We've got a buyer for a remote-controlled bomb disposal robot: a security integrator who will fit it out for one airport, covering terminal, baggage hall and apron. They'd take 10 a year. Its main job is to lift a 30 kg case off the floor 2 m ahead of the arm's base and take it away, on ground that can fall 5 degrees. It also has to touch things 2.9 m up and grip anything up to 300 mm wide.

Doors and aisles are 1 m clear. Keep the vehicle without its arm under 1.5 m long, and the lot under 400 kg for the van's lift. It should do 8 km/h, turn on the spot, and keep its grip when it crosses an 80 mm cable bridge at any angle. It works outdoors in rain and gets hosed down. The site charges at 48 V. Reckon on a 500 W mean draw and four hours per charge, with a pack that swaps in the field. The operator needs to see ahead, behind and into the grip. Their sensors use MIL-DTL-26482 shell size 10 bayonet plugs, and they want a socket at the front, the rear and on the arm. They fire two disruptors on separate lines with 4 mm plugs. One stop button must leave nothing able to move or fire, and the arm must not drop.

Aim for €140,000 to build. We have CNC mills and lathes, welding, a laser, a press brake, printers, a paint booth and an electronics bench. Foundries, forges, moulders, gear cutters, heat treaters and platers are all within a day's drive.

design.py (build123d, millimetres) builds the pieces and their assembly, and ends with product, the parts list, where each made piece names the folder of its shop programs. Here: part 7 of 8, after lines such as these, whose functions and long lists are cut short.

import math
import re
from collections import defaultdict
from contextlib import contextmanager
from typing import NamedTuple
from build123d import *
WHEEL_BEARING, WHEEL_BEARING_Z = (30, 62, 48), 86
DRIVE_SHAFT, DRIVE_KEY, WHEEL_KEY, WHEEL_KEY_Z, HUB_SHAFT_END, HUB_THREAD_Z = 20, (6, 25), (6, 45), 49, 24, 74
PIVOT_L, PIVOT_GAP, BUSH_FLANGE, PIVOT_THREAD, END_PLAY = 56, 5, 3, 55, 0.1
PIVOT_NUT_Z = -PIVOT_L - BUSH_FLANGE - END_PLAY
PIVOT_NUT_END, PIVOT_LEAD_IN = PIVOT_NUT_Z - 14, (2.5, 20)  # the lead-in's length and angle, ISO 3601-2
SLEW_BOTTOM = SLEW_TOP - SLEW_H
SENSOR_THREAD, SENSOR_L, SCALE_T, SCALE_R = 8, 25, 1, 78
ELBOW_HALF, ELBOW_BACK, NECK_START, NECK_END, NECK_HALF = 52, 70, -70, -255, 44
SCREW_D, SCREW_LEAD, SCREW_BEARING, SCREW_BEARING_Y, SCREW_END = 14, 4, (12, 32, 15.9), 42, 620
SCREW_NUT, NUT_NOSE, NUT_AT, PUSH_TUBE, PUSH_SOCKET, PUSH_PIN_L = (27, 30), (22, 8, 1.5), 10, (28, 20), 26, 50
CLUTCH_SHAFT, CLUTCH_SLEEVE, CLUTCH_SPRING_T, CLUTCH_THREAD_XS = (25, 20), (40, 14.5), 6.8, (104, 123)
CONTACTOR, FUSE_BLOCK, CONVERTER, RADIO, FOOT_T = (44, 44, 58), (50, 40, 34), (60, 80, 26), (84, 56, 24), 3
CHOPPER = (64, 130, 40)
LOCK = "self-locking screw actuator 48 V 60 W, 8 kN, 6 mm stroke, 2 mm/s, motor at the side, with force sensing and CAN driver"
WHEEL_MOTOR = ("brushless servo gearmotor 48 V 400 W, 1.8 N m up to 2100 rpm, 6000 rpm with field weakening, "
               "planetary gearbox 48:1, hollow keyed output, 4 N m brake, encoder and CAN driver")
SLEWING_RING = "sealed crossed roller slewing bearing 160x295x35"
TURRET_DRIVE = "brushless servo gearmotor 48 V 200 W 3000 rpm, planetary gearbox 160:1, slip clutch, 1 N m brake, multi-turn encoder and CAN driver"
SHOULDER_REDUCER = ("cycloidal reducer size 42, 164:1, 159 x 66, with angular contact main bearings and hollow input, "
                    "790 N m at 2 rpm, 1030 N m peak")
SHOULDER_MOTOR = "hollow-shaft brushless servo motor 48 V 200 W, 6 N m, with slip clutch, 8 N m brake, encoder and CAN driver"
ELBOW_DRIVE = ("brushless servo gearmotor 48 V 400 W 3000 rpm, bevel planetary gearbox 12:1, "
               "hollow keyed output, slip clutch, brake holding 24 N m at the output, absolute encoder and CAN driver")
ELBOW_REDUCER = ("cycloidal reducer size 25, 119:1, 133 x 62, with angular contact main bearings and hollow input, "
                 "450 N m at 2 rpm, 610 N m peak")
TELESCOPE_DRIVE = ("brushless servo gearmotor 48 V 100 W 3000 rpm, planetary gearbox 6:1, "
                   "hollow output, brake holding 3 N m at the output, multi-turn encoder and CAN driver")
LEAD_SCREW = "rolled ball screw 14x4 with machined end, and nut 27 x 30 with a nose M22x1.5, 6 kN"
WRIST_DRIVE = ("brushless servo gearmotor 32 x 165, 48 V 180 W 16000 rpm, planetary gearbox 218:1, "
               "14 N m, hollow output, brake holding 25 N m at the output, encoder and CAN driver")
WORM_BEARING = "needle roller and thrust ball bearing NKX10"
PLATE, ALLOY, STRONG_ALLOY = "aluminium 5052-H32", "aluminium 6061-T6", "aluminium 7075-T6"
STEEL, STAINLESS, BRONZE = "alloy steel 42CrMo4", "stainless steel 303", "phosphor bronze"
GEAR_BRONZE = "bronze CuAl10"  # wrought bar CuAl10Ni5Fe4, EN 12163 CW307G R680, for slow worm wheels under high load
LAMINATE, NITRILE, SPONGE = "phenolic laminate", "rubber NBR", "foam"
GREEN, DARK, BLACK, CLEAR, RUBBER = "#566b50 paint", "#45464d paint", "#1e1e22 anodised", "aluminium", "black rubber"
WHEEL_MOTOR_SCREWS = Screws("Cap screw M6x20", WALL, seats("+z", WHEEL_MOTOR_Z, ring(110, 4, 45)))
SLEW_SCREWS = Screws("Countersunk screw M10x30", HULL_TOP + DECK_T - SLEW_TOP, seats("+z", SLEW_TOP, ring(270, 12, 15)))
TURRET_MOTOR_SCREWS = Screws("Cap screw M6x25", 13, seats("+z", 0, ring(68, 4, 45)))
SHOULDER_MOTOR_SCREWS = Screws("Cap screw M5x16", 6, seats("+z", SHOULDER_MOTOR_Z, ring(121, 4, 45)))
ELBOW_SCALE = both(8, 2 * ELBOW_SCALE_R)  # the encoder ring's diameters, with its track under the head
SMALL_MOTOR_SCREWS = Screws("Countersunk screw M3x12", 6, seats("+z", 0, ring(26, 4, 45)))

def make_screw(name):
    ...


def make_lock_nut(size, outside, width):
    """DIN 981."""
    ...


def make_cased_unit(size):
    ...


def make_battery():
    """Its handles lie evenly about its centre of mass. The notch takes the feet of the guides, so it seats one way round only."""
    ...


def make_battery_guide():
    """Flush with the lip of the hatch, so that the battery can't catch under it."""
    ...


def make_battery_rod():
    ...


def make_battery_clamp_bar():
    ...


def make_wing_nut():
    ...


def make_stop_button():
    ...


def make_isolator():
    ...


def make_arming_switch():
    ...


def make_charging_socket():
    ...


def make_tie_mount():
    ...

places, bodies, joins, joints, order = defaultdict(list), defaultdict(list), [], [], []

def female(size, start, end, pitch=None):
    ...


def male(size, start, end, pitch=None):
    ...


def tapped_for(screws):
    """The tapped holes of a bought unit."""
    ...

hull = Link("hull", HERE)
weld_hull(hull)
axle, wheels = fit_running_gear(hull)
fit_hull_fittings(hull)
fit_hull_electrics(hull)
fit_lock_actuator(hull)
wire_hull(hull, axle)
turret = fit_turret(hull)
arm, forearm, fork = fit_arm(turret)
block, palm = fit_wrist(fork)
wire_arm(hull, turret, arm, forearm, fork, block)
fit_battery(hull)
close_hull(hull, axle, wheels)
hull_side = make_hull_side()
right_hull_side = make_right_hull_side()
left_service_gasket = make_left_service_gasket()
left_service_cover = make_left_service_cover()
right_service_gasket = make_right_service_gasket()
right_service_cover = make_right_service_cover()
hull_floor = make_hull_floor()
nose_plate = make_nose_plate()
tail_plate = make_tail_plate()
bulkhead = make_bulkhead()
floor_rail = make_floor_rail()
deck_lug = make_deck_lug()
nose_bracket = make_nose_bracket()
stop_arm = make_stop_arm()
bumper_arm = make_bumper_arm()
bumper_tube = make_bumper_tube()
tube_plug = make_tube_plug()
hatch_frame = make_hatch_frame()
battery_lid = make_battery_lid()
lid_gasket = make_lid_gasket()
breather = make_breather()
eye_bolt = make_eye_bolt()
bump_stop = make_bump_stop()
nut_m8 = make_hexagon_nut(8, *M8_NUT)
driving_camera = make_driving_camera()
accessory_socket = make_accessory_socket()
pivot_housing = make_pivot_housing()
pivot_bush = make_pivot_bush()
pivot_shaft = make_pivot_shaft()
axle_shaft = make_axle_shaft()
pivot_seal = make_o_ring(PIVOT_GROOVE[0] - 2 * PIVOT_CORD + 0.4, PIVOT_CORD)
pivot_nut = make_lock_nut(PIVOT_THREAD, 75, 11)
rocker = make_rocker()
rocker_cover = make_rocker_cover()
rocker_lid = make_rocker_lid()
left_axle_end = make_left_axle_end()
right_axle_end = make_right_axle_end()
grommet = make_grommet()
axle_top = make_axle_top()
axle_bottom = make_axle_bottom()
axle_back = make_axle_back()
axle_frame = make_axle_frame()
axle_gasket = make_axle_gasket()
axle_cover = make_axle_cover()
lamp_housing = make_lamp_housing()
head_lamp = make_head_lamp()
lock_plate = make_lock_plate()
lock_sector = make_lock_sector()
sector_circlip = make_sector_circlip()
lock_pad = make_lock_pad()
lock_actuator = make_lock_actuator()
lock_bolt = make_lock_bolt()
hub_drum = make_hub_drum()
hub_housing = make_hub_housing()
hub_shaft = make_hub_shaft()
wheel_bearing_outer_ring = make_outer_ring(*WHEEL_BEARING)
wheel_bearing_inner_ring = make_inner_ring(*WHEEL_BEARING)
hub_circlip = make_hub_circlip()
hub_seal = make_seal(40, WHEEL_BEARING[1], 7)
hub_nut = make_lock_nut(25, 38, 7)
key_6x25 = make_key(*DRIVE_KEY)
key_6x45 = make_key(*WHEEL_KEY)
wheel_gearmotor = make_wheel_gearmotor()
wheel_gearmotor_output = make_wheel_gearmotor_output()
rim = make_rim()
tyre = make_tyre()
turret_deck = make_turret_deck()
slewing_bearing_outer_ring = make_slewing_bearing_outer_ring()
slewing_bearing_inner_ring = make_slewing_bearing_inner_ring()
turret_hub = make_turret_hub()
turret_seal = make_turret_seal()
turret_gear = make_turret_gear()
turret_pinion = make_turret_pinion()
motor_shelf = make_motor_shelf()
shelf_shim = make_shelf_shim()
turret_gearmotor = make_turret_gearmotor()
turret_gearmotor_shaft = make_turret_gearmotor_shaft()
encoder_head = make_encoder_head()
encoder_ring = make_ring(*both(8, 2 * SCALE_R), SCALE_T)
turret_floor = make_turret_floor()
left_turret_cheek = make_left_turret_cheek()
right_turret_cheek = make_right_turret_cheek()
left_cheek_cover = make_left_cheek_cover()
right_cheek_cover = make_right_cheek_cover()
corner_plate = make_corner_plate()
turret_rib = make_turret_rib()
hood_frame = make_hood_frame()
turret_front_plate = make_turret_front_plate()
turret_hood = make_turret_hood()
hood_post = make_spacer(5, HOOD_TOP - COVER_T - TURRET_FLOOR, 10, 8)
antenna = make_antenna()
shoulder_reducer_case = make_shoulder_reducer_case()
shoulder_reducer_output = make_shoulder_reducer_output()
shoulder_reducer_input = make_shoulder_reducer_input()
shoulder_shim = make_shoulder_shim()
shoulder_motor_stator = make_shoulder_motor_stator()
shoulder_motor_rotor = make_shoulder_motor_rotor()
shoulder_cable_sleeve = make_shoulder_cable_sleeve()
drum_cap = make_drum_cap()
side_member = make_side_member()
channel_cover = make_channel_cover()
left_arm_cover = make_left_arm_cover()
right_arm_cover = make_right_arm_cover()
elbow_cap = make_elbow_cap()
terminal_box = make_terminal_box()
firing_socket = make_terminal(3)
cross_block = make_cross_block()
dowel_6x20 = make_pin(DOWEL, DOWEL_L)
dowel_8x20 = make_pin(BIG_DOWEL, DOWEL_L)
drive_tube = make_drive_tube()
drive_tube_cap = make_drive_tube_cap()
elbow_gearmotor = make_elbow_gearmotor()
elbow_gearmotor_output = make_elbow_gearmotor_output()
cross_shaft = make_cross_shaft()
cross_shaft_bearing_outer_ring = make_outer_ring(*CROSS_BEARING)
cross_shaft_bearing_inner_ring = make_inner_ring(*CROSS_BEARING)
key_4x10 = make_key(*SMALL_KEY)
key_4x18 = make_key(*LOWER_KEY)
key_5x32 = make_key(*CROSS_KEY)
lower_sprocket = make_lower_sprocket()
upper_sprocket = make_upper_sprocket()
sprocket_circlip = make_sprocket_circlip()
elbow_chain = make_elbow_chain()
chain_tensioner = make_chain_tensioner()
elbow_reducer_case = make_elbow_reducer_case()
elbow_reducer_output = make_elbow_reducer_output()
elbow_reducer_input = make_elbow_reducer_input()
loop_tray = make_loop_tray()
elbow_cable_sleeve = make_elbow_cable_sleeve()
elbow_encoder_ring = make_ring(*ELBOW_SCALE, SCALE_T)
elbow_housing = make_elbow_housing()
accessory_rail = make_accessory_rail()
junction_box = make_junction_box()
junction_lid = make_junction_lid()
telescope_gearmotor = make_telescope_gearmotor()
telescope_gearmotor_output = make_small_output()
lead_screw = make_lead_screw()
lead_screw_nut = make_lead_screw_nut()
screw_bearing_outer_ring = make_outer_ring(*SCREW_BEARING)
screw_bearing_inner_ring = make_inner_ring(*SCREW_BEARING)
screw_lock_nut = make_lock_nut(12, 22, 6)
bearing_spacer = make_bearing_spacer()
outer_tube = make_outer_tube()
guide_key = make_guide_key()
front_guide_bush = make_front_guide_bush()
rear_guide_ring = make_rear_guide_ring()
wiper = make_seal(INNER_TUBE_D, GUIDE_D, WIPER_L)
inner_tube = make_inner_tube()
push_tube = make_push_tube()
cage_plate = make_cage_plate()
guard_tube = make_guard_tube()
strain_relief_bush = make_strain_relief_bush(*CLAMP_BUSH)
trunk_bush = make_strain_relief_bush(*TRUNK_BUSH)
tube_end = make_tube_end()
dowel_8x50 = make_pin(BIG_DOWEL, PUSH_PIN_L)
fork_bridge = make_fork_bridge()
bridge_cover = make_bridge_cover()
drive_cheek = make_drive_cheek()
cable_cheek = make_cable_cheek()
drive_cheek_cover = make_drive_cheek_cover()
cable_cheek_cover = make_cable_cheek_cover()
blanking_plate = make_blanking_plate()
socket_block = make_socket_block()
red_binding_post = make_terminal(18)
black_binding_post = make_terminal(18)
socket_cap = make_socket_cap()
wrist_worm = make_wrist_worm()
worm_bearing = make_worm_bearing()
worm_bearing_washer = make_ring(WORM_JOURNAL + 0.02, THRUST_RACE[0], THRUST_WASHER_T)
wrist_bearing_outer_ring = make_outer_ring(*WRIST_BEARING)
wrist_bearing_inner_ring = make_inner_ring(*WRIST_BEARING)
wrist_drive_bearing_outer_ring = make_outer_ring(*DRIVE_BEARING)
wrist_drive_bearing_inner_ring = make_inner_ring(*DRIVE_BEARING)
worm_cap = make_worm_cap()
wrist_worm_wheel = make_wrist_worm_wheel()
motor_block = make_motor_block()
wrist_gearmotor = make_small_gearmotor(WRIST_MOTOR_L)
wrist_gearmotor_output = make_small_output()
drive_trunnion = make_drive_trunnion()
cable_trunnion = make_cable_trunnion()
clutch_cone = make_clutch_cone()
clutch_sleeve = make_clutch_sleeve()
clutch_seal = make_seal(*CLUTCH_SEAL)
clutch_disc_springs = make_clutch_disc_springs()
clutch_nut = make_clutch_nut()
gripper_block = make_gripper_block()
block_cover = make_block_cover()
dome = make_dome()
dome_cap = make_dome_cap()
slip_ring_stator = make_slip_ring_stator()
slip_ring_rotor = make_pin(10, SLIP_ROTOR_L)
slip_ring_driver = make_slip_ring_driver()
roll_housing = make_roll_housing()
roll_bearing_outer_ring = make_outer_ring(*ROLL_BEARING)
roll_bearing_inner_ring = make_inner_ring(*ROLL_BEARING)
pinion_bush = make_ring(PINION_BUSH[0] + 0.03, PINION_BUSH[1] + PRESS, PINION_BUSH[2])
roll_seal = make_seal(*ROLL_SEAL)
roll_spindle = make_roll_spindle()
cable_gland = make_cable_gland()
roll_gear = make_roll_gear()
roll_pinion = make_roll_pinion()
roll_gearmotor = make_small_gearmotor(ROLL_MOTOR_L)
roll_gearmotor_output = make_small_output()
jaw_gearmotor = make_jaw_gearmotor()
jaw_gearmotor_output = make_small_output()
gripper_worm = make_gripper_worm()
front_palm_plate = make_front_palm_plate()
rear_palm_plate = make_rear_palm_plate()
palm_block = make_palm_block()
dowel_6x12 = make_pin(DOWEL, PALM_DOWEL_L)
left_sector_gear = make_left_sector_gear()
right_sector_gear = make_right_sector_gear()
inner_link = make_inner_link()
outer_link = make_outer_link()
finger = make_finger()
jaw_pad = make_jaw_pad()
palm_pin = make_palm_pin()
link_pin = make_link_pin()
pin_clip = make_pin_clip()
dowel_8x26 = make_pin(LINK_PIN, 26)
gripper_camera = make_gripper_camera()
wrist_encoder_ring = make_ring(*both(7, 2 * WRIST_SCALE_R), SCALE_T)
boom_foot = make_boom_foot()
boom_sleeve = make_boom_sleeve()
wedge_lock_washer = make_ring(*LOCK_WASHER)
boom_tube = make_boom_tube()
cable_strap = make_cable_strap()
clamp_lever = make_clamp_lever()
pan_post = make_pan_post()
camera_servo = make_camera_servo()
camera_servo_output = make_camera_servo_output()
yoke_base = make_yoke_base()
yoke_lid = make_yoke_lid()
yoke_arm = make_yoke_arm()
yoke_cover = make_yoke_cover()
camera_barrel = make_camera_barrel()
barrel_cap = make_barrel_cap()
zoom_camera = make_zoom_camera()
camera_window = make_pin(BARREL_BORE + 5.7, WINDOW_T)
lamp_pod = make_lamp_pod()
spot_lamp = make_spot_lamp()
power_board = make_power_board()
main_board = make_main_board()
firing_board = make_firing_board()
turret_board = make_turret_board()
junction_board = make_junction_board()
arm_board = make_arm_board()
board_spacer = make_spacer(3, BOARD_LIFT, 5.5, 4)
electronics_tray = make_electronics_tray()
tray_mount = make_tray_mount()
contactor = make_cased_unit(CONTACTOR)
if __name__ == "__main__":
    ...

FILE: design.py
    brake_chopper = make_cased_unit(CHOPPER)
    fuse_block = make_cased_unit(FUSE_BLOCK)
    converter = make_cased_unit(CONVERTER)
    radio = make_cased_unit(RADIO)
    battery = make_battery()
    battery_guide = make_battery_guide()
    battery_rod = make_battery_rod()
    battery_clamp_bar = make_battery_clamp_bar()
    wing_nut = make_wing_nut()
    stop_button = make_stop_button()
    isolator = make_isolator()
    arming_switch = make_arming_switch()
    charging_socket = make_charging_socket()
    panel_nut = make_lock_nut(22, 30, 6)
    tie_mount = make_tie_mount()
    button_screw_m3x4 = make_screw("Button screw M3x4")
    button_screw_m3x6 = make_screw("Button screw M3x6")
    button_screw_m3x8 = make_screw("Button screw M3x8")
    button_screw_m4x8 = make_screw("Button screw M4x8")
    button_screw_m4x12 = make_screw("Button screw M4x12")
    button_screw_m5x8 = make_screw("Button screw M5x8")
    button_screw_m5x12 = make_screw("Button screw M5x12")
    button_screw_m5x20 = make_screw("Button screw M5x20")
    button_screw_m6x12 = make_screw("Button screw M6x12")
    button_screw_m6x16 = make_screw("Button screw M6x16")
    button_screw_m8x10 = make_screw("Button screw M8x10")
    button_screw_m8x25 = make_screw("Button screw M8x25")
    button_screw_m8x30 = make_screw("Button screw M8x30")
    cap_screw_m3x10 = make_screw("Cap screw M3x10")
    cap_screw_m3x12 = make_screw("Cap screw M3x12")
    cap_screw_m3x20 = make_screw("Cap screw M3x20")
    cap_screw_m4x12 = make_screw("Cap screw M4x12")
    cap_screw_m4x20 = make_screw("Cap screw M4x20")
    cap_screw_m5x16 = make_screw("Cap screw M5x16")
    cap_screw_m5x20 = make_screw("Cap screw M5x20")
    cap_screw_m5x25 = make_screw("Cap screw M5x25")
    cap_screw_m5x35 = make_screw("Cap screw M5x35")
    cap_screw_m5x45 = make_screw("Cap screw M5x45")
    cap_screw_m6x20 = make_screw("Cap screw M6x20")
    cap_screw_m6x25 = make_screw("Cap screw M6x25")
    cap_screw_m6x35 = make_screw("Cap screw M6x35")
    cap_screw_m8x20 = make_screw("Cap screw M8x20")
    cap_screw_m8x25 = make_screw("Cap screw M8x25")
    cap_screw_m8x35 = make_screw("Cap screw M8x35")
    cap_screw_m8x60 = make_screw("Cap screw M8x60")
    cap_screw_m10x30 = make_screw("Cap screw M10x30")
    cap_screw_m10x65 = make_screw("Cap screw M10x65")
    cap_screw_m10x80 = make_screw("Cap screw M10x80")
    countersunk_screw_m3x8 = make_screw("Countersunk screw M3x8")
    countersunk_screw_m3x10 = make_screw("Countersunk screw M3x10")
    countersunk_screw_m3x12 = make_screw("Countersunk screw M3x12")
    countersunk_screw_m5x12 = make_screw("Countersunk screw M5x12")
    countersunk_screw_m5x16 = make_screw("Countersunk screw M5x16")
    countersunk_screw_m6x16 = make_screw("Countersunk screw M6x16")
    countersunk_screw_m10x30 = make_screw("Countersunk screw M10x30")
    hex_bolt_m8x16 = make_screw("Hex bolt M8x16")
    set_screw_m4x4 = make_screw("Set screw M4x4")
    set_screw_m5x8 = make_screw("Set screw M5x8")
    set_screw_m8x8 = make_screw("Set screw M8x8")

    assembly = Compound(children=[
        *[place * hull_side for place in places["Hull side"]],  # Hull side
        *[place * right_hull_side for place in places["Right hull side"]],  # Right hull side
        *[place * left_service_gasket for place in places["Left service gasket"]],  # Left service gasket
        *[place * left_service_cover for place in places["Left service cover"]],  # Left service cover
        *[place * right_service_gasket for place in places["Right service gasket"]],  # Right service gasket
        *[place * right_service_cover for place in places["Right service cover"]],  # Right service cover
        *[place * hull_floor for place in places["Hull floor"]],  # Hull floor
        *[place * nose_plate for place in places["Nose plate"]],  # Nose plate
        *[place * tail_plate for place in places["Tail plate"]],  # Tail plate
        *[place * bulkhead for place in places["Bulkhead"]],  # Bulkhead
        *[place * floor_rail for place in places["Floor rail"]],  # Floor rail
        *[place * deck_lug for place in places["Deck lug"]],  # Deck lug
        *[place * nose_bracket for place in places["Nose bracket"]],  # Nose bracket
        *[place * stop_arm for place in places["Stop arm"]],  # Stop arm
        *[place * bumper_arm for place in places["Bumper arm"]],  # Bumper arm
        *[place * bumper_tube for place in places["Bumper tube"]],  # Bumper tube
        *[place * tube_plug for place in places["Tube plug"]],  # Tube plug
        *[place * hatch_frame for place in places["Hatch frame"]],  # Hatch frame
        *[place * battery_lid for place in places["Battery lid"]],  # Battery lid
        *[place * lid_gasket for place in places["Lid gasket"]],  # Lid gasket
        *[place * breather for place in places["Breather"]],  # Breather
        *[place * eye_bolt for place in places["Eye bolt"]],  # Eye bolt
        *[place * bump_stop for place in places["Bump stop"]],  # Bump stop
        *[place * nut_m8 for place in places["Nut M8"]],  # Nut M8
        *[place * driving_camera for place in places["Driving camera"]],  # Driving camera
        *[place * accessory_socket for place in places["Accessory socket"]],  # Accessory socket
        *[place * pivot_housing for place in places["Pivot housing"]],  # Pivot housing
        *[place * pivot_bush for place in places["Pivot bush"]],  # Pivot bush
        *[place * pivot_shaft for place in places["Pivot shaft"]],  # Pivot shaft
        *[place * axle_shaft for place in places["Axle shaft"]],  # Axle shaft
        *[place * pivot_seal for place in places["Pivot seal"]],  # Pivot seal
        *[place * pivot_nut for place in places["Pivot nut"]],  # Pivot nut
        *[place * rocker for place in places["Rocker"]],  # Rocker
        *[place * rocker_cover for place in places["Rocker cover"]],  # Rocker cover
        *[place * rocker_lid for place in places["Rocker lid"]],  # Rocker lid
        *[place * left_axle_end for place in places["Left axle end"]],  # Left axle end
        *[place * right_axle_end for place in places["Right axle end"]],  # Right axle end
        *[place * grommet for place in places["Grommet"]],  # Grommet
        *[place * axle_top for place in places["Axle top"]],  # Axle top
        *[place * axle_bottom for place in places["Axle bottom"]],  # Axle bottom
        *[place * axle_back for place in places["Axle back"]],  # Axle back
        *[place * axle_frame for place in places["Axle frame"]],  # Axle frame
        *[place * axle_gasket for place in places["Axle gasket"]],  # Axle gasket
        *[place * axle_cover for place in places["Axle cover"]],  # Axle cover
        *[place * lamp_housing for place in places["Lamp housing"]],  # Lamp housing
        *[place * head_lamp for place in places["Head lamp"]],  # Head lamp
        *[place * lock_plate for place in places["Lock plate"]],  # Lock plate
        *[place * lock_sector for place in places["Lock sector"]],  # Lock sector
        *[place * sector_circlip for place in places["Sector circlip"]],  # Sector circlip
        *[place * lock_pad for place in places["Lock pad"]],  # Lock pad
        *[place * lock_actuator for place in places["Lock actuator"]],  # Lock actuator
        *[place * lock_bolt for place in places["Lock bolt"]],  # Lock bolt
        *[place * hub_drum for place in places["Hub drum"]],  # Hub drum
        *[place * hub_housing for place in places["Hub housing"]],  # Hub housing
        *[place * hub_shaft for place in places["Hub shaft"]],  # Hub shaft
        *[place * wheel_bearing_outer_ring for place in places["Wheel bearing outer ring"]],  # Wheel bearing outer ring
        *[place * wheel_bearing_inner_ring for place in places["Wheel bearing inner ring"]],  # Wheel bearing inner ring
        *[place * hub_circlip for place in places["Hub circlip"]],  # Hub circlip
        *[place * hub_seal for place in places["Hub seal"]],  # Hub seal
        *[place * hub_nut for place in places["Hub nut"]],  # Hub nut
        *[place * key_6x25 for place in places["Key 6x25"]],  # Key 6x25
        *[place * key_6x45 for place in places["Key 6x45"]],  # Key 6x45
        *[place * wheel_gearmotor for place in places["Wheel gearmotor"]],  # Wheel gearmotor
        *[place * wheel_gearmotor_output for place in places["Wheel gearmotor output"]],  # Wheel gearmotor output
        *[place * rim for place in places["Rim"]],  # Rim
        *[place * tyre for place in places["Tyre"]],  # Tyre
        *[place * turret_deck for place in places["Turret deck"]],  # Turret deck
        *[place * slewing_bearing_outer_ring for place in places["Slewing bearing outer ring"]],  # Slewing bearing outer ring
        *[place * slewing_bearing_inner_ring for place in places["Slewing bearing inner ring"]],  # Slewing bearing inner ring
        *[place * turret_hub for place in places["Turret hub"]],  # Turret hub
        *[place * turret_seal for place in places["Turret seal"]],  # Turret seal
        *[place * turret_gear for place in places["Turret gear"]],  # Turret gear
        *[place * turret_pinion for place in places["Turret pinion"]],  # Turret pinion
        *[place * motor_shelf for place in places["Motor shelf"]],  # Motor shelf
        *[place * shelf_shim for place in places["Shelf shim"]],  # Shelf shim
        *[place * turret_gearmotor for place in places["Turret gearmotor"]],  # Turret gearmotor
        *[place * turret_gearmotor_shaft for place in places["Turret gearmotor shaft"]],  # Turret gearmotor shaft
        *[place * encoder_head for place in places["Encoder head"]],  # Encoder head
        *[place * encoder_ring for place in places["Encoder ring"]],  # Encoder ring
        *[place * turret_floor for place in places["Turret floor"]],  # Turret floor
        *[place * left_turret_cheek for place in places["Left turret cheek"]],  # Left turret cheek
        *[place * right_turret_cheek for place in places["Right turret cheek"]],  # Right turret cheek
        *[place * left_cheek_cover for place in places["Left cheek cover"]],  # Left cheek cover
        *[place * right_cheek_cover for place in places["Right cheek cover"]],  # Right cheek cover
        *[place * corner_plate for place in places["Corner plate"]],  # Corner plate
        *[place * turret_rib for place in places["Turret rib"]],  # Turret rib
        *[place * hood_frame for place in places["Hood frame"]],  # Hood frame
        *[place * turret_front_plate for place in places["Turret front plate"]],  # Turret front plate
        *[place * turret_hood for place in places["Turret hood"]],  # Turret hood
        *[place * hood_post for place in places["Hood post"]],  # Hood post
        *[place * antenna for place in places["Antenna"]],  # Antenna
        *[place * shoulder_reducer_case for place in places["Shoulder reducer case"]],  # Shoulder reducer case
        *[place * shoulder_reducer_output for place in places["Shoulder reducer output"]],  # Shoulder reducer output
        *[place * shoulder_reducer_input for place in places["Shoulder reducer input"]],  # Shoulder reducer input
        *[place * shoulder_shim for place in places["Shoulder shim"]],  # Shoulder shim
        *[place * shoulder_motor_stator for place in places["Shoulder motor stator"]],  # Shoulder motor stator
        *[place * shoulder_motor_rotor for place in places["Shoulder motor rotor"]],  # Shoulder motor rotor
        *[place * shoulder_cable_sleeve for place in places["Shoulder cable sleeve"]],  # Shoulder cable sleeve
        *[place * drum_cap for place in places["Drum cap"]],  # Drum cap
        *[place * side_member for place in places["Side member"]],  # Side member
        *[place * channel_cover for place in places["Channel cover"]],  # Channel cover
        *[place * left_arm_cover for place in places["Left arm cover"]],  # Left arm cover
        *[place * right_arm_cover for place in places["Right arm cover"]],  # Right arm cover
        *[place * elbow_cap for place in places["Elbow cap"]],  # Elbow cap
        *[place * terminal_box for place in places["Terminal box"]],  # Terminal box
        *[place * firing_socket for place in places["Firing socket"]],  # Firing socket
        *[place * cross_block for place in places["Cross block"]],  # Cross block
        *[place * dowel_6x20 for place in places["Dowel 6x20"]],  # Dowel 6x20
        *[place * dowel_8x20 for place in places["Dowel 8x20"]],  # Dowel 8x20
        *[place * drive_tube for place in places["Drive tube"]],  # Drive tube
        *[place * drive_tube_cap for place in places["Drive tube cap"]],  # Drive tube cap
        *[place * elbow_gearmotor for place in places["Elbow gearmotor"]],  # Elbow gearmotor
        *[place * elbow_gearmotor_output for place in places["Elbow gearmotor output"]],  # Elbow gearmotor output
        *[place * cross_shaft for place in places["Cross shaft"]],  # Cross shaft
        *[place * cross_shaft_bearing_outer_ring for place in places["Cross shaft bearing outer ring"]],  # Cross shaft bearing outer ring
        *[place * cross_shaft_bearing_inner_ring for place in places["Cross shaft bearing inner ring"]],  # Cross shaft bearing inner ring
        *[place * key_4x10 for place in places["Key 4x10"]],  # Key 4x10
        *[place * key_4x18 for place in places["Key 4x18"]],  # Key 4x18
        *[place * key_5x32 for place in places["Key 5x32"]],  # Key 5x32
        *[place * lower_sprocket for place in places["Lower sprocket"]],  # Lower sprocket
        *[place * upper_sprocket for place in places["Upper sprocket"]],  # Upper sprocket
        *[place * sprocket_circlip for place in places["Sprocket circlip"]],  # Sprocket circlip
        *[place * elbow_chain for place in places["Elbow chain"]],  # Elbow chain
        *[place * chain_tensioner for place in places["Chain tensioner"]],  # Chain tensioner
        *[place * elbow_reducer_case for place in places["Elbow reducer case"]],  # Elbow reducer case
        *[place * elbow_reducer_output for place in places["Elbow reducer output"]],  # Elbow reducer output
        *[place * elbow_reducer_input for place in places["Elbow reducer input"]],  # Elbow reducer input
        *[place * loop_tray for place in places["Loop tray"]],  # Loop tray
        *[place * elbow_cable_sleeve for place in places["Elbow cable sleeve"]],  # Elbow cable sleeve
        *[place * elbow_encoder_ring for place in places["Elbow encoder ring"]],  # Elbow encoder ring
        *[place * elbow_housing for place in places["Elbow housing"]],  # Elbow housing
        *[place * accessory_rail for place in places["Accessory rail"]],  # Accessory rail
        *[place * junction_box for place in places["Junction box"]],  # Junction box
        *[place * junction_lid for place in places["Junction lid"]],  # Junction lid
        *[place * telescope_gearmotor for place in places["Telescope gearmotor"]],  # Telescope gearmotor
        *[place * telescope_gearmotor_output for place in places["Telescope gearmotor output"]],  # Telescope gearmotor output
        *[place * lead_screw for place in places["Lead screw"]],  # Lead screw
        *[place * lead_screw_nut for place in places["Lead screw nut"]],  # Lead screw nut
        *[place * screw_bearing_outer_ring for place in places["Screw bearing outer ring"]],  # Screw bearing outer ring
        *[place * screw_bearing_inner_ring for place in places["Screw bearing inner ring"]],  # Screw bearing inner ring
        *[place * screw_lock_nut for place in places["Screw lock nut"]],  # Screw lock nut
        *[place * bearing_spacer for place in places["Bearing spacer"]],  # Bearing spacer
        *[place * outer_tube for place in places["Outer tube"]],  # Outer tube
        *[place * guide_key for place in places["Guide key"]],  # Guide key
        *[place * front_guide_bush for place in places["Front guide bush"]],  # Front guide bush
        *[place * rear_guide_ring for place in places["Rear guide ring"]],  # Rear guide ring
        *[place * wiper for place in places["Wiper"]],  # Wiper
        *[place * inner_tube for place in places["Inner tube"]],  # Inner tube
        *[place * push_tube for place in places["Push tube"]],  # Push tube
        *[place * cage_plate for place in places["Cage plate"]],  # Cage plate
        *[place * guard_tube for place in places["Guard tube"]],  # Guard tube
        *[place * strain_relief_bush for place in places["Strain relief bush"]],  # Strain relief bush
        *[place * trunk_bush for place in places["Trunk bush"]],  # Trunk bush
        *[place * tube_end for place in places["Tube end"]],  # Tube end
        *[place * dowel_8x50 for place in places["Dowel 8x50"]],  # Dowel 8x50
        *[place * fork_bridge for place in places["Fork bridge"]],  # Fork bridge
        *[place * bridge_cover for place in places["Bridge cover"]],  # Bridge cover
        *[place * drive_cheek for place in places["Drive cheek"]],  # Drive cheek
        *[place * cable_cheek for place in places["Cable cheek"]],  # Cable cheek
        *[place * drive_cheek_cover for place in places["Drive cheek cover"]],  # Drive cheek cover
        *[place * cable_cheek_cover for place in places["Cable cheek cover"]],  # Cable cheek cover
        *[place * blanking_plate for place in places["Blanking plate"]],  # Blanking plate
        *[place * socket_block for place in places["Socket block"]],  # Socket block
        *[place * red_binding_post for place in places["Red binding post"]],  # Red binding post
        *[place * black_binding_post for place in places["Black binding post"]],  # Black binding post
        *[place * socket_cap for place in places["Socket cap"]],  # Socket cap
        *[place * wrist_worm for place in places["Wrist worm"]],  # Wrist worm
        *[place * worm_bearing for place in places["Worm bearing"]],  # Worm bearing
        *[place * worm_bearing_washer for place in places["Worm bearing washer"]],  # Worm bearing washer
        *[place * wrist_bearing_outer_ring for place in places["Wrist bearing outer ring"]],  # Wrist bearing outer ring
        *[place * wrist_bearing_inner_ring for place in places["Wrist bearing inner ring"]],  # Wrist bearing inner ring
        *[place * wrist_drive_bearing_outer_ring for place in places["Wrist drive bearing outer ring"]],  # Wrist drive bearing outer ring
        *[place * wrist_drive_bearing_inner_ring for place in places["Wrist drive bearing inner ring"]],  # Wrist drive bearing inner ring
        *[place * worm_cap for place in places["Worm cap"]],  # Worm cap
        *[place * wrist_worm_wheel for place in places["Wrist worm wheel"]],  # Wrist worm wheel
        *[place * motor_block for place in places["Motor block"]],  # Motor block
        *[place * wrist_gearmotor for place in places["Wrist gearmotor"]],  # Wrist gearmotor
        *[place * wrist_gearmotor_output for place in places["Wrist gearmotor output"]],  # Wrist gearmotor output
        *[place * drive_trunnion for place in places["Drive trunnion"]],  # Drive trunnion
        *[place * cable_trunnion for place in places["Cable trunnion"]],  # Cable trunnion
        *[place * clutch_cone for place in places["Clutch cone"]],  # Clutch cone
        *[place * clutch_sleeve for place in places["Clutch sleeve"]],  # Clutch sleeve
        *[place * clutch_seal for place in places["Clutch seal"]],  # Clutch seal
        *[place * clutch_disc_springs for place in places["Clutch disc springs"]],  # Clutch disc springs
        *[place * clutch_nut for place in places["Clutch nut"]],  # Clutch nut
        *[place * gripper_block for place in places["Gripper block"]],  # Gripper block
        *[place * block_cover for place in places["Block cover"]],  # Block cover
        *[place * dome for place in places["Dome"]],  # Dome
        *[place * dome_cap for place in places["Dome cap"]],  # Dome cap
        *[place * slip_ring_stator for place in places["Slip ring stator"]],  # Slip ring stator
        *[place * slip_ring_rotor for place in places["Slip ring rotor"]],  # Slip ring rotor
        *[place * slip_ring_driver for place in places["Slip ring driver"]],  # Slip ring driver
        *[place * roll_housing for place in places["Roll housing"]],  # Roll housing
        *[place * roll_bearing_outer_ring for place in places["Roll bearing outer ring"]],  # Roll bearing outer ring
        *[place * roll_bearing_inner_ring for place in places["Roll bearing inner ring"]],  # Roll bearing inner ring
        *[place * pinion_bush for place in places["Pinion bush"]],  # Pinion bush
        *[place * roll_seal for place in places["Roll seal"]],  # Roll seal
        *[place * roll_spindle for place in places["Roll spindle"]],  # Roll spindle
        *[place * cable_gland for place in places["Cable gland"]],  # Cable gland
        *[place * roll_gear for place in places["Roll gear"]],  # Roll gear
        *[place * roll_pinion for place in places["Roll pinion"]],  # Roll pinion
        *[place * roll_gearmotor for place in places["Roll gearmotor"]],  # Roll gearmotor
        *[place * roll_gearmotor_output for place in places["Roll gearmotor output"]],  # Roll gearmotor output
        *[place * jaw_gearmotor for place in places["Jaw gearmotor"]],  # Jaw gearmotor
        *[place * jaw_gearmotor_output for place in places["Jaw gearmotor output"]],  # Jaw gearmotor output
        *[place * gripper_worm for place in places["Gripper worm"]],  # Gripper worm
        *[place * front_palm_plate for place in places["Front palm plate"]],  # Front palm plate
        *[place * rear_palm_plate for place in places["Rear palm plate"]],  # Rear palm plate
        *[place * palm_block for place in places["Palm block"]],  # Palm block
        *[place * dowel_6x12 for place in places["Dowel 6x12"]],  # Dowel 6x12
        *[place * left_sector_gear for place in places["Left sector gear"]],  # Left sector gear
        *[place * right_sector_gear for place in places["Right sector gear"]],  # Right sector gear
        *[place * inner_link for place in places["Inner link"]],  # Inner link
        *[place * outer_link for place in places["Outer link"]],  # Outer link

        *[place * finger for place in places["Finger"]],  # Finger
        *[place * jaw_pad for place in places["Jaw pad"]],  # Jaw pad
        *[place * palm_pin for place in places["Palm pin"]],  # Palm pin
        *[place * link_pin for place in places["Link pin"]],  # Link pin
        *[place * pin_clip for place in places["Pin clip"]],  # Pin clip
        *[place * dowel_8x26 for place in places["Dowel 8x26"]],  # Dowel 8x26
        *[place * gripper_camera for place in places["Gripper camera"]],  # Gripper camera
        *[place * wrist_encoder_ring for place in places["Wrist encoder ring"]],  # Wrist encoder ring
        *[place * boom_foot for place in places["Boom foot"]],  # Boom foot
        *[place * boom_sleeve for place in places["Boom sleeve"]],  # Boom sleeve
        *[place * wedge_lock_washer for place in places["Wedge lock washer"]],  # Wedge lock washer
        *[place * boom_tube for place in places["Boom tube"]],  # Boom tube
        *[place * cable_strap for place in places["Cable strap"]],  # Cable strap
        *[place * clamp_lever for place in places["Clamp lever"]],  # Clamp lever
        *[place * pan_post for place in places["Pan post"]],  # Pan post
        *[place * camera_servo for place in places["Camera servo"]],  # Camera servo
        *[place * camera_servo_output for place in places["Camera servo output"]],  # Camera servo output
        *[place * yoke_base for place in places["Yoke base"]],  # Yoke base
        *[place * yoke_lid for place in places["Yoke lid"]],  # Yoke lid
        *[place * yoke_arm for place in places["Yoke arm"]],  # Yoke arm
        *[place * yoke_cover for place in places["Yoke cover"]],  # Yoke cover
        *[place * camera_barrel for place in places["Camera barrel"]],  # Camera barrel
        *[place * barrel_cap for place in places["Barrel cap"]],  # Barrel cap
        *[place * zoom_camera for place in places["Zoom camera"]],  # Zoom camera
        *[place * camera_window for place in places["Camera window"]],  # Camera window
        *[place * lamp_pod for place in places["Lamp pod"]],  # Lamp pod
        *[place * spot_lamp for place in places["Spot lamp"]],  # Spot lamp
        *[place * power_board for place in places["Power board"]],  # Power board
        *[place * main_board for place in places["Main board"]],  # Main board
        *[place * firing_board for place in places["Firing board"]],  # Firing board
        *[place * turret_board for place in places["Turret board"]],  # Turret board
        *[place * junction_board for place in places["Junction board"]],  # Junction board
        *[place * arm_board for place in places["Arm board"]],  # Arm board
        *[place * board_spacer for place in places["Board spacer"]],  # Board spacer
        *[place * electronics_tray for place in places["Electronics tray"]],  # Electronics tray
        *[place * tray_mount for place in places["Tray mount"]],  # Tray mount
        *[place * contactor for place in places["Contactor"]],  # Contactor
        *[place * brake_chopper for place in places["Brake chopper"]],  # Brake chopper
        *[place * fuse_block for place in places["Fuse block"]],  # Fuse block
        *[place * converter for place in places["Converter"]],  # Converter
        *[place * radio for place in places["Radio"]],  # Radio
        *[place * battery for place in places["Battery"]],  # Battery
        *[place * battery_guide for place in places["Battery guide"]],  # Battery guide
        *[place * battery_rod for place in places["Battery rod"]],  # Battery rod
        *[place * battery_clamp_bar for place in places["Battery clamp bar"]],  # Battery clamp bar
        *[place * wing_nut for place in places["Wing nut"]],  # Wing nut
        *[place * stop_button for place in places["Stop button"]],  # Stop button
        *[place * isolator for place in places["Isolator"]],  # Isolator
        *[place * arming_switch for place in places["Arming switch"]],  # Arming switch
        *[place * charging_socket for place in places["Charging socket"]],  # Charging socket
        *[place * panel_nut for place in places["Panel nut"]],  # Panel nut
        *[place * tie_mount for place in places["Tie mount"]],  # Tie mount
        *[place * button_screw_m3x4 for place in places["Button screw M3x4"]],  # Button screw M3x4
        *[place * button_screw_m3x6 for place in places["Button screw M3x6"]],  # Button screw M3x6
        *[place * button_screw_m3x8 for place in places["Button screw M3x8"]],  # Button screw M3x8
        *[place * button_screw_m4x8 for place in places["Button screw M4x8"]],  # Button screw M4x8
        *[place * button_screw_m4x12 for place in places["Button screw M4x12"]],  # Button screw M4x12
        *[place * button_screw_m5x8 for place in places["Button screw M5x8"]],  # Button screw M5x8
        *[place * button_screw_m5x12 for place in places["Button screw M5x12"]],  # Button screw M5x12
        *[place * button_screw_m5x20 for place in places["Button screw M5x20"]],  # Button screw M5x20
        *[place * button_screw_m6x12 for place in places["Button screw M6x12"]],  # Button screw M6x12
        *[place * button_screw_m6x16 for place in places["Button screw M6x16"]],  # Button screw M6x16
        *[place * button_screw_m8x10 for place in places["Button screw M8x10"]],  # Button screw M8x10
        *[place * button_screw_m8x25 for place in places["Button screw M8x25"]],  # Button screw M8x25
        *[place * button_screw_m8x30 for place in places["Button screw M8x30"]],  # Button screw M8x30
        *[place * cap_screw_m3x10 for place in places["Cap screw M3x10"]],  # Cap screw M3x10
        *[place * cap_screw_m3x12 for place in places["Cap screw M3x12"]],  # Cap screw M3x12
        *[place * cap_screw_m3x20 for place in places["Cap screw M3x20"]],  # Cap screw M3x20
        *[place * cap_screw_m4x12 for place in places["Cap screw M4x12"]],  # Cap screw M4x12
        *[place * cap_screw_m4x20 for place in places["Cap screw M4x20"]],  # Cap screw M4x20
        *[place * cap_screw_m5x16 for place in places["Cap screw M5x16"]],  # Cap screw M5x16
        *[place * cap_screw_m5x20 for place in places["Cap screw M5x20"]],  # Cap screw M5x20
        *[place * cap_screw_m5x25 for place in places["Cap screw M5x25"]],  # Cap screw M5x25
        *[place * cap_screw_m5x35 for place in places["Cap screw M5x35"]],  # Cap screw M5x35
        *[place * cap_screw_m5x45 for place in places["Cap screw M5x45"]],  # Cap screw M5x45
        *[place * cap_screw_m6x20 for place in places["Cap screw M6x20"]],  # Cap screw M6x20
        *[place * cap_screw_m6x25 for place in places["Cap screw M6x25"]],  # Cap screw M6x25
        *[place * cap_screw_m6x35 for place in places["Cap screw M6x35"]],  # Cap screw M6x35
        *[place * cap_screw_m8x20 for place in places["Cap screw M8x20"]],  # Cap screw M8x20
        *[place * cap_screw_m8x25 for place in places["Cap screw M8x25"]],  # Cap screw M8x25
        *[place * cap_screw_m8x35 for place in places["Cap screw M8x35"]],  # Cap screw M8x35
        *[place * cap_screw_m8x60 for place in places["Cap screw M8x60"]],  # Cap screw M8x60
        *[place * cap_screw_m10x30 for place in places["Cap screw M10x30"]],  # Cap screw M10x30
        *[place * cap_screw_m10x65 for place in places["Cap screw M10x65"]],  # Cap screw M10x65
        *[place * cap_screw_m10x80 for place in places["Cap screw M10x80"]],  # Cap screw M10x80
        *[place * countersunk_screw_m3x8 for place in places["Countersunk screw M3x8"]],  # Countersunk screw M3x8
        *[place * countersunk_screw_m3x10 for place in places["Countersunk screw M3x10"]],  # Countersunk screw M3x10
        *[place * countersunk_screw_m3x12 for place in places["Countersunk screw M3x12"]],  # Countersunk screw M3x12
        *[place * countersunk_screw_m5x12 for place in places["Countersunk screw M5x12"]],  # Countersunk screw M5x12
        *[place * countersunk_screw_m5x16 for place in places["Countersunk screw M5x16"]],  # Countersunk screw M5x16
        *[place * countersunk_screw_m6x16 for place in places["Countersunk screw M6x16"]],  # Countersunk screw M6x16
        *[place * countersunk_screw_m10x30 for place in places["Countersunk screw M10x30"]],  # Countersunk screw M10x30
        *[place * hex_bolt_m8x16 for place in places["Hex bolt M8x16"]],  # Hex bolt M8x16
        *[place * set_screw_m4x4 for place in places["Set screw M4x4"]],  # Set screw M4x4
        *[place * set_screw_m5x8 for place in places["Set screw M5x8"]],  # Set screw M5x8
        *[place * set_screw_m8x8 for place in places["Set screw M8x8"]],  # Set screw M8x8
    ])

    product = {
        "name": "Six-wheeled bomb disposal robot",
        "yearly": 10,
        "pieces": {
            "Hull side": {"folder": "hull_side", "material": PLATE, "finish": GREEN},
            "Right hull side": {"folder": "right_hull_side", "material": PLATE, "finish": GREEN},
            "Left service gasket": {"folder": "left_service_gasket", "material": NITRILE, "finish": RUBBER},
            "Left service cover": {"folder": "left_service_cover", "material": PLATE, "finish": GREEN},
            "Right service gasket": {"folder": "right_service_gasket", "material": NITRILE, "finish": RUBBER},
            "Right service cover": {"folder": "right_service_cover", "material": PLATE, "finish": GREEN},
            "Hull floor": {"folder": "hull_floor", "material": PLATE, "finish": GREEN},
            "Nose plate": {"folder": "nose_plate", "material": PLATE, "finish": GREEN},
            "Tail plate": {"folder": "tail_plate", "material": PLATE, "finish": GREEN},
            "Bulkhead": {"folder": "bulkhead", "material": PLATE, "finish": GREEN},
            "Floor rail": {"folder": "floor_rail", "material": ALLOY, "finish": GREEN},
            "Deck lug": {"folder": "deck_lug", "material": ALLOY, "finish": GREEN},
            "Nose bracket": {"folder": "nose_bracket", "material": ALLOY, "finish": GREEN},
            "Stop arm": {"folder": "stop_arm", "material": ALLOY, "finish": GREEN},
            "Bumper arm": {"folder": "bumper_arm", "material": PLATE, "finish": GREEN},
            "Bumper tube": {"folder": "bumper_tube", "material": ALLOY, "finish": GREEN},
            "Tube plug": {"bought": "ribbed plug for 45 mm tube", "grams": 28, "finish": RUBBER, "material": "rubber EPDM"},
            "Hatch frame": {"folder": "hatch_frame", "material": PLATE, "finish": GREEN},
            "Battery lid": {"folder": "battery_lid", "material": PLATE, "finish": GREEN},
            "Lid gasket": {"folder": "lid_gasket", "material": SPONGE, "finish": RUBBER},
            "Breather": {"bought": "pressure equalising vent M12x1.5 with splash cap", "grams": 25, "finish": "black plastic",
                         "material": "PA6", "threads": [male(12, 0, -8, 1.5)]},
            "Eye bolt": {"bought": "lifting eye bolt DIN 580 M8", "grams": 60, "finish": GREEN, "material": "steel",
                         "threads": [male(8, 0, -13)]},
            "Bump stop": {"bought": "polyurethane buffer 40 x 35, 90 Shore A, with M8 stud", "grams": 95, "finish": RUBBER,
                          "material": "TPU", "threads": [male(8, 0, 66)]},
            "Nut M8": {"bought": "ISO4032 M8", "finish": "stainless steel"},
            "Driving camera": {"bought": "wide-angle colour and infrared camera with two lamps, balanced video, 12 V 4 W, IP67", "grams": 160,
                               "finish": BLACK},
            "Accessory socket": {"bought": "round bayonet socket, shell size 10, square flange, 7 A", "grams": 22, "finish": BLACK},
            "Pivot housing": {"folder": "pivot_housing", "material": ALLOY, "finish": CLEAR},
            "Pivot bush": {"folder": "pivot_bush", "material": BRONZE, "finish": "bronze"},
            "Pivot shaft": {"folder": "pivot_shaft", "material": STEEL, "finish": "zinc steel",
                            "threads": [male(PIVOT_THREAD, PIVOT_NUT_Z - 4, PIVOT_NUT_END, 2)]},
            "Axle shaft": {"folder": "axle_shaft", "material": STEEL, "finish": "zinc steel",
                           "threads": [male(PIVOT_THREAD, PIVOT_NUT_Z - 4, PIVOT_NUT_END, 2)]},
            "Pivot seal": {"bought": "ORING 60x3"},
            "Pivot nut": {"bought": "self-locking slotted nut KM11, M55x2", "grams": 160, "finish": "steel",
                          "threads": [female(PIVOT_THREAD, 0, 11, 2)]},
            "Rocker": {"folder": "rocker", "material": ALLOY, "finish": GREEN},
            "Rocker cover": {"folder": "rocker_cover", "material": PLATE, "finish": GREEN},
            "Rocker lid": {"folder": "rocker_lid", "material": PLATE, "finish": GREEN},
            "Left axle end": {"folder": "left_axle_end", "material": ALLOY, "finish": GREEN},
            "Right axle end": {"folder": "right_axle_end", "material": ALLOY, "finish": GREEN},
            "Grommet": {"bought": "push-in cable grommet for a 14 mm hole", "grams": 1, "finish": RUBBER, "material": "rubber EPDM"},
            "Axle top": {"folder": "axle_top", "material": PLATE, "finish": GREEN},
            "Axle bottom": {"folder": "axle_bottom", "material": PLATE, "finish": GREEN},
            "Axle back": {"folder": "axle_back", "material": PLATE, "finish": GREEN},
            "Axle frame": {"folder": "axle_frame", "material": PLATE, "finish": GREEN},
            "Axle gasket": {"folder": "axle_gasket", "material": NITRILE, "finish": RUBBER},
            "Axle cover": {"folder": "axle_cover", "material": PLATE, "finish": GREEN},
            "Lamp housing": {"folder": "lamp_housing", "material": ALLOY, "finish": GREEN},
            "Head lamp": {"bought": "LED lamp module 12 V 5 W, IP67", "grams": 40, "finish": "chrome"},
            "Lock plate": {"folder": "lock_plate", "material": ALLOY, "finish": CLEAR},
            "Lock sector": {"folder": "lock_sector", "material": STEEL, "finish": "blackened steel"},
            "Sector circlip": {"bought": "retaining clip for shafts DIN 471 45x1.75", "grams": 8, "finish": "blackened steel",
                               "material": "spring steel", "flexible": True},
            "Lock pad": {"folder": "lock_pad", "material": LAMINATE, "finish": "#6b4a2b plastic"},
            "Lock actuator": {"bought": LOCK, "grams": 950, "finish": BLACK},
            "Lock bolt": {"bought": LOCK, "grams": 300, "finish": "steel"},
            "Hub drum": {"folder": "hub_drum", "material": ALLOY, "finish": BLACK},
            "Hub housing": {"folder": "hub_housing", "material": ALLOY, "finish": BLACK},
            "Hub shaft": {"folder": "hub_shaft", "material": STEEL, "finish": "zinc steel",
                          "threads": [male(25, HUB_THREAD_Z, WHEEL_BEARING_Z - 1, 1.5)]},
            "Wheel bearing outer ring": {"bought": "double-row taper roller bearing 30x62x48", "grams": 384, "finish": "steel"},
            "Wheel bearing inner ring": {"bought": "double-row taper roller bearing 30x62x48", "grams": 236, "finish": "steel"},
            "Hub circlip": {"bought": "retaining clip for bores DIN 472 62x2", "grams": 11, "finish": "blackened steel",
                            "material": "spring steel", "flexible": True},
            "Hub seal": {"bought": "shaft seal with dust lip DIN 3760 40x62x7", "grams": 20, "finish": RUBBER, "material": NITRILE},
            "Hub nut": {"bought": "self-locking slotted nut KM5, M25x1.5", "grams": 25, "finish": "steel",
                        "threads": [female(25, 0, 7, 1.5)]},
            "Key 6x25": {"bought": "parallel key DIN 6885 A 6x6x25", "grams": 7, "finish": "steel"},
            "Key 6x45": {"bought": "parallel key DIN 6885 A 6x6x45", "grams": 12, "finish": "steel"},
            "Wheel gearmotor": {"bought": WHEEL_MOTOR, "grams": 5200, "finish": BLACK, "threads": tapped_for(WHEEL_MOTOR_SCREWS)},
            "Wheel gearmotor output": {"bought": WHEEL_MOTOR, "grams": 200, "finish": "steel"},
            "Rim": {"bought": "steel wheel rim 8 x 5 inch with valve, 8 holes on 78", "grams": 2100, "finish": "black paint",
                    "material": "steel"},
            "Tyre": {"bought": "all-terrain tyre 17 x 6-8, tubeless", "grams": 4300, "finish": "#2e2e30 rubber", "material": "rubber NR"},
            "Turret deck": {"folder": "turret_deck", "material": ALLOY, "finish": GREEN},
            "Slewing bearing outer ring": {"bought": SLEWING_RING, "grams": 6600, "finish": "steel",
                                           "threads": tapped_for(SLEW_SCREWS.within(Pos(0, 0, SLEW_BOTTOM)))},
            "Slewing bearing inner ring": {"bought": SLEWING_RING, "grams": 4800, "finish": "steel"},
            "Turret hub": {"folder": "turret_hub", "material": ALLOY, "finish": BLACK},
            "Turret seal": {"bought": "V-ring seal VL-220, for shafts of 210 to 233", "grams": 30, "finish": RUBBER, "material": NITRILE},
            "Turret gear": {"folder": "turret_gear", "material": STEEL, "finish": "blackened steel"},
            "Turret pinion": {"folder": "turret_pinion", "material": STEEL, "finish": "blackened steel"},
            "Motor shelf": {"folder": "motor_shelf", "material": ALLOY, "finish": CLEAR},
            "Shelf shim": {"folder": "shelf_shim", "material": PLATE, "finish": CLEAR},
            "Turret gearmotor": {"bought": TURRET_DRIVE, "grams": 4300, "finish": BLACK, "threads": tapped_for(TURRET_MOTOR_SCREWS)},
            "Turret gearmotor shaft": {"bought": TURRET_DRIVE, "grams": 280, "finish": "steel"},
            "Encoder head": {"bought": "absolute magnetic encoder read head M8x1, 12 V, CAN", "grams": 8, "finish": "stainless steel",
                             "threads": [male(SENSOR_THREAD, 0, -SENSOR_L, 1)]},
            "Encoder ring": {"bought": "magnetic encoder ring 148 x 164, self-adhesive", "grams": 25, "finish": "blackened steel"},
            "Turret floor": {"folder": "turret_floor", "material": ALLOY, "finish": GREEN},
            "Left turret cheek": {"folder": "left_turret_cheek", "material": ALLOY, "finish": GREEN},
            "Right turret cheek": {"folder": "right_turret_cheek", "material": ALLOY, "finish": GREEN},
            "Left cheek cover": {"folder": "left_cheek_cover", "material": PLATE, "finish": GREEN},
            "Right cheek cover": {"folder": "right_cheek_cover", "material": PLATE, "finish": GREEN},
            "Corner plate": {"folder": "corner_plate", "material": PLATE, "finish": GREEN},
            "Turret rib": {"folder": "turret_rib", "material": ALLOY, "finish": CLEAR},
            "Hood frame": {"folder": "hood_frame", "material": PLATE, "finish": CLEAR},
            "Turret front plate": {"folder": "turret_front_plate", "material": PLATE, "finish": GREEN},
            "Turret hood": {"folder": "turret_hood", "material": PLATE, "finish": GREEN},
            "Hood post": {"bought": "hexagon spacer M5 x 55, male and female", "grams": 32, "finish": "zinc steel",
                          "threads": [male(5, 0, -8), female(5, 55, 43)]},
            "Antenna": {"bought": "whip antenna 320 mm on a spring base with side foot and coaxial lead", "grams": 330,
                        "finish": "#26262b paint"},
            "Shoulder reducer case": {"bought": SHOULDER_REDUCER, "grams": 2650, "finish": "steel",
                                      "threads": tapped_for(SHOULDER_MOTOR_SCREWS)},
            "Shoulder reducer output": {"bought": SHOULDER_REDUCER, "grams": 3200, "finish": "steel"},
            "Shoulder reducer input": {"bought": SHOULDER_REDUCER, "grams": 450, "finish": "steel"},
            "Shoulder shim": {"folder": "shoulder_shim", "material": PLATE, "finish": CLEAR},
            "Shoulder motor stator": {"bought": SHOULDER_MOTOR, "grams": 1700, "finish": BLACK},
            "Shoulder motor rotor": {"bought": SHOULDER_MOTOR, "grams": 700, "finish": "steel"},
            "Shoulder cable sleeve": {"folder": "shoulder_cable_sleeve", "material": ALLOY, "finish": CLEAR},
            "Drum cap": {"folder": "drum_cap", "material": ALLOY, "finish": GREEN},
            "Side member": {"folder": "side_member", "material": ALLOY, "finish": GREEN},
            "Channel cover": {"folder": "channel_cover", "material": PLATE, "finish": GREEN},
            "Left arm cover": {"folder": "left_arm_cover", "material": PLATE, "finish": GREEN},
            "Right arm cover": {"folder": "right_arm_cover", "material": PLATE, "finish": GREEN},
            "Elbow cap": {"folder": "elbow_cap", "material": ALLOY, "finish": GREEN},
            "Terminal box": {"folder": "terminal_box", "material": ALLOY, "finish": GREEN},
            "Firing socket": {"bought": "insulated 4 mm panel socket M8x0.75", "grams": 4, "finish": "black plastic",
                              "threads": [male(8, 0, -5, 0.75)]},
            "Cross block": {"folder": "cross_block", "material": ALLOY, "finish": GREEN},
            "Dowel 6x20": {"bought": "hardened dowel pin ISO 8734, 6 m6 x 20", "grams": 4.4, "finish": "steel"},
            "Dowel 8x20": {"bought": "hardened dowel pin ISO 8734, 8 m6 x 20", "grams": 7.9, "finish": "steel"},
            "Drive tube": {"folder": "drive_tube", "material": ALLOY, "finish": "#4a504c paint"},
            "Drive tube cap": {"folder": "drive_tube_cap", "material": ALLOY, "finish": BLACK},
            "Elbow gearmotor": {"bought": ELBOW_DRIVE, "grams": 2900, "finish": BLACK},
            "Elbow gearmotor output": {"bought": ELBOW_DRIVE, "grams": 90, "finish": "steel"},
            "Cross shaft": {"folder": "cross_shaft", "material": STEEL, "finish": "steel"},
            "Cross shaft bearing outer ring": {"bought": "sealed ball bearing 6001-2RS, 12x28x8", "grams": 14, "finish": "steel"},
            "Cross shaft bearing inner ring": {"bought": "sealed ball bearing 6001-2RS, 12x28x8", "grams": 8, "finish": "steel"},
            "Key 4x10": {"bought": "parallel key DIN 6885 A 4x4x10", "grams": 1, "finish": "steel"},
            "Key 4x18": {"bought": "parallel key DIN 6885 A 4x4x18", "grams": 2, "finish": "steel"},
            "Key 5x32": {"bought": "parallel key DIN 6885 A 5x5x32", "grams": 6, "finish": "steel"},
            "Lower sprocket": {"folder": "lower_sprocket", "material": STEEL, "finish": "blackened steel"},
            "Upper sprocket": {"folder": "upper_sprocket", "material": STEEL, "finish": "blackened steel"},
            "Sprocket circlip": {"bought": "retaining clip for shafts DIN 471 28x1.5", "grams": 3, "finish": "blackened steel",
                                 "material": "spring steel", "flexible": True},
            "Elbow chain": {"bought": "roller chain ISO 606 05B-1, 96 links, closed by a connecting link", "grams": 140, "finish": "steel"},
            "Chain tensioner": {"folder": "chain_tensioner", "material": BRONZE, "finish": "bronze"},
            "Elbow reducer case": {"bought": ELBOW_REDUCER, "grams": 1550, "finish": "steel"},
            "Elbow reducer output": {"bought": ELBOW_REDUCER, "grams": 1900, "finish": "steel"},
            "Elbow reducer input": {"bought": ELBOW_REDUCER, "grams": 350, "finish": "steel"},
            "Loop tray": {"folder": "loop_tray", "material": ALLOY, "finish": CLEAR},
            "Elbow cable sleeve": {"folder": "elbow_cable_sleeve", "material": ALLOY, "finish": CLEAR},
            "Elbow encoder ring": {"bought": "magnetic encoder ring {} x {}, self-adhesive".format(*ELBOW_SCALE), "grams": 18,
                                   "finish": "blackened steel"},
            "Elbow housing": {"folder": "elbow_housing", "material": ALLOY, "finish": GREEN},
            "Accessory rail": {"folder": "accessory_rail", "material": ALLOY, "finish": GREEN},
            "Junction box": {"folder": "junction_box", "material": ALLOY, "finish": GREEN},
            "Junction lid": {"folder": "junction_lid", "material": PLATE, "finish": GREEN},
            "Telescope gearmotor": {"bought": TELESCOPE_DRIVE, "grams": 780, "finish": BLACK},
            "Telescope gearmotor output": {"bought": TELESCOPE_DRIVE, "grams": 20, "finish": "steel"},
            "Lead screw": {"bought": LEAD_SCREW, "grams": 750, "finish": "steel",
                           "threads": [male(12, -SCREW_BEARING_Y - SCREW_BEARING[2], 4 - ELBOW_BACK, 1)]},
            "Lead screw nut": {"bought": LEAD_SCREW, "grams": 95, "finish": "steel",
                               "threads": [male(NUT_NOSE[0], SCREW_NUT[1], SCREW_NUT[1] + NUT_NOSE[1], NUT_NOSE[2])]},
            "Screw bearing outer ring": {"bought": "double-row angular contact ball bearing 3201-2RS, 12x32x16", "grams": 36,
                                         "finish": "steel"},
            "Screw bearing inner ring": {"bought": "double-row angular contact ball bearing 3201-2RS, 12x32x16", "grams": 22,
                                         "finish": "steel"},
            "Screw lock nut": {"bought": "self-locking slotted nut M12x1", "grams": 9, "finish": "steel", "threads": [female(12, 0, 6, 1)]},
            "Bearing spacer": {"folder": "bearing_spacer", "material": ALLOY, "finish": CLEAR},
            "Outer tube": {"folder": "outer_tube", "material": ALLOY, "finish": GREEN},
            "Guide key": {"folder": "guide_key", "material": BRONZE, "finish": "bronze"},
            "Front guide bush": {"folder": "front_guide_bush", "material": LAMINATE, "finish": "#6b4a2b plastic"},
            "Rear guide ring": {"folder": "rear_guide_ring", "material": LAMINATE, "finish": "#6b4a2b plastic"},
            "Wiper": {"bought": "rod wiper 65x75x5", "grams": 6, "finish": RUBBER, "material": NITRILE},
            "Inner tube": {"folder": "inner_tube", "material": ALLOY, "finish": "aluminium"},
            "Push tube": {"folder": "push_tube", "material": ALLOY, "finish": CLEAR},
            "Cage plate": {"folder": "cage_plate", "material": PLATE, "finish": CLEAR},
            "Guard tube": {"folder": "guard_tube", "material": LAMINATE, "finish": "#6b4a2b plastic"},
            "Strain relief bush": {"bought": "strain relief bush, clamps a 4.5 mm cable in a 9.5 mm hole", "grams": 0.5,
                                   "finish": "black plastic", "material": "PA6"},
            "Trunk bush": {"bought": "strain relief bush, clamps a 7 mm cable in an 11 mm hole", "grams": 0.5,
                           "finish": "black plastic", "material": "PA6"},
            "Tube end": {"folder": "tube_end", "material": ALLOY, "finish": "aluminium"},
            "Dowel 8x50": {"bought": "ISO2338 8x50"},
            "Fork bridge": {"folder": "fork_bridge", "material": ALLOY, "finish": GREEN},
            "Bridge cover": {"folder": "bridge_cover", "material": PLATE, "finish": GREEN},
            "Drive cheek": {"folder": "drive_cheek", "material": ALLOY, "finish": GREEN},
            "Cable cheek": {"folder": "cable_cheek", "material": ALLOY, "finish": GREEN},
            "Drive cheek cover": {"folder": "drive_cheek_cover", "material": PLATE, "finish": GREEN},
            "Cable cheek cover": {"folder": "cable_cheek_cover", "material": PLATE, "finish": GREEN},
            "Blanking plate": {"folder": "blanking_plate", "material": PLATE, "finish": GREEN},
            "Socket block": {"folder": "socket_block", "material": ALLOY, "finish": GREEN},
            "Red binding post": {"bought": "insulated binding post M8x0.75, red", "grams": 8, "finish": "#a8323a plastic",
                                 "threads": [male(8, 0, -5, 0.75)]},
            "Black binding post": {"bought": "insulated binding post M8x0.75, black", "grams": 8, "finish": "black plastic",
                                   "threads": [male(8, 0, -5, 0.75)]},
            "Socket cap": {"bought": "protective cap for bayonet socket, shell size 10", "grams": 14, "finish": "aluminium"},
            "Wrist worm": {"folder": "wrist_worm", "material": STEEL, "finish": "steel"},
            "Worm bearing": {"bought": WORM_BEARING, "grams": 28, "finish": "steel"},
            "Worm bearing washer": {"bought": WORM_BEARING, "grams": 6, "finish": "steel"},
            "Wrist bearing outer ring": {"bought": "sealed ball bearing 16006-2RS, 30x55x9", "grams": 53, "finish": "steel"},
            "Wrist bearing inner ring": {"bought": "sealed ball bearing 16006-2RS, 30x55x9", "grams": 32, "finish": "steel"},
            "Wrist drive bearing outer ring": {"bought": "sealed ball bearing 6206-2RS C3, 30x62x16", "grams": 130, "finish": "steel"},
            "Wrist drive bearing inner ring": {"bought": "sealed ball bearing 6206-2RS C3, 30x62x16", "grams": 70, "finish": "steel"},
            "Worm cap": {"folder": "worm_cap", "material": ALLOY, "finish": GREEN},
            "Wrist worm wheel": {"folder": "wrist_worm_wheel", "material": GEAR_BRONZE, "finish": "bronze"},
            "Motor block": {"folder": "motor_block", "material": ALLOY, "finish": CLEAR},
            "Wrist gearmotor": {"bought": WRIST_DRIVE, "grams": 800, "finish": BLACK, "threads": tapped_for(SMALL_MOTOR_SCREWS)},
            "Wrist gearmotor output": {"bought": WRIST_DRIVE, "grams": 20, "finish": "steel"},
            "Drive trunnion": {"folder": "drive_trunnion", "material": STEEL, "finish": "zinc steel",
                               "threads": [male(CLUTCH_SHAFT[0], *CLUTCH_THREAD_XS, 1.5)]},
            "Cable trunnion": {"folder": "cable_trunnion", "material": STEEL, "finish": "zinc steel"},
            "Clutch cone": {"folder": "clutch_cone", "material": STEEL, "finish": "steel"},
            "Clutch sleeve": {"folder": "clutch_sleeve", "material": STAINLESS, "finish": "stainless steel"},
            "Clutch seal": {"bought": "shaft seal with dust lip DIN 3760 40x52x7", "grams": 10, "finish": RUBBER, "material": NITRILE},
            "Clutch disc springs": {"bought": "two disc springs DIN 2093 A50, 50x25.4x3, in series, 8.2 free, pressed to 6.8, 10.3 kN",
                                    "grams": 68, "finish": "blackened steel"},
            "Clutch nut": {"bought": "notched clutch adjusting nut M25x1.5, self-locking", "grams": 110, "finish": "blackened steel",
                           "threads": [female(CLUTCH_SHAFT[0], 0, 9, 1.5)]},
            "Gripper block": {"folder": "gripper_block", "material": ALLOY, "finish": GREEN},
            "Block cover": {"folder": "block_cover", "material": PLATE, "finish": GREEN},
            "Dome": {"folder": "dome", "material": ALLOY, "finish": GREEN},
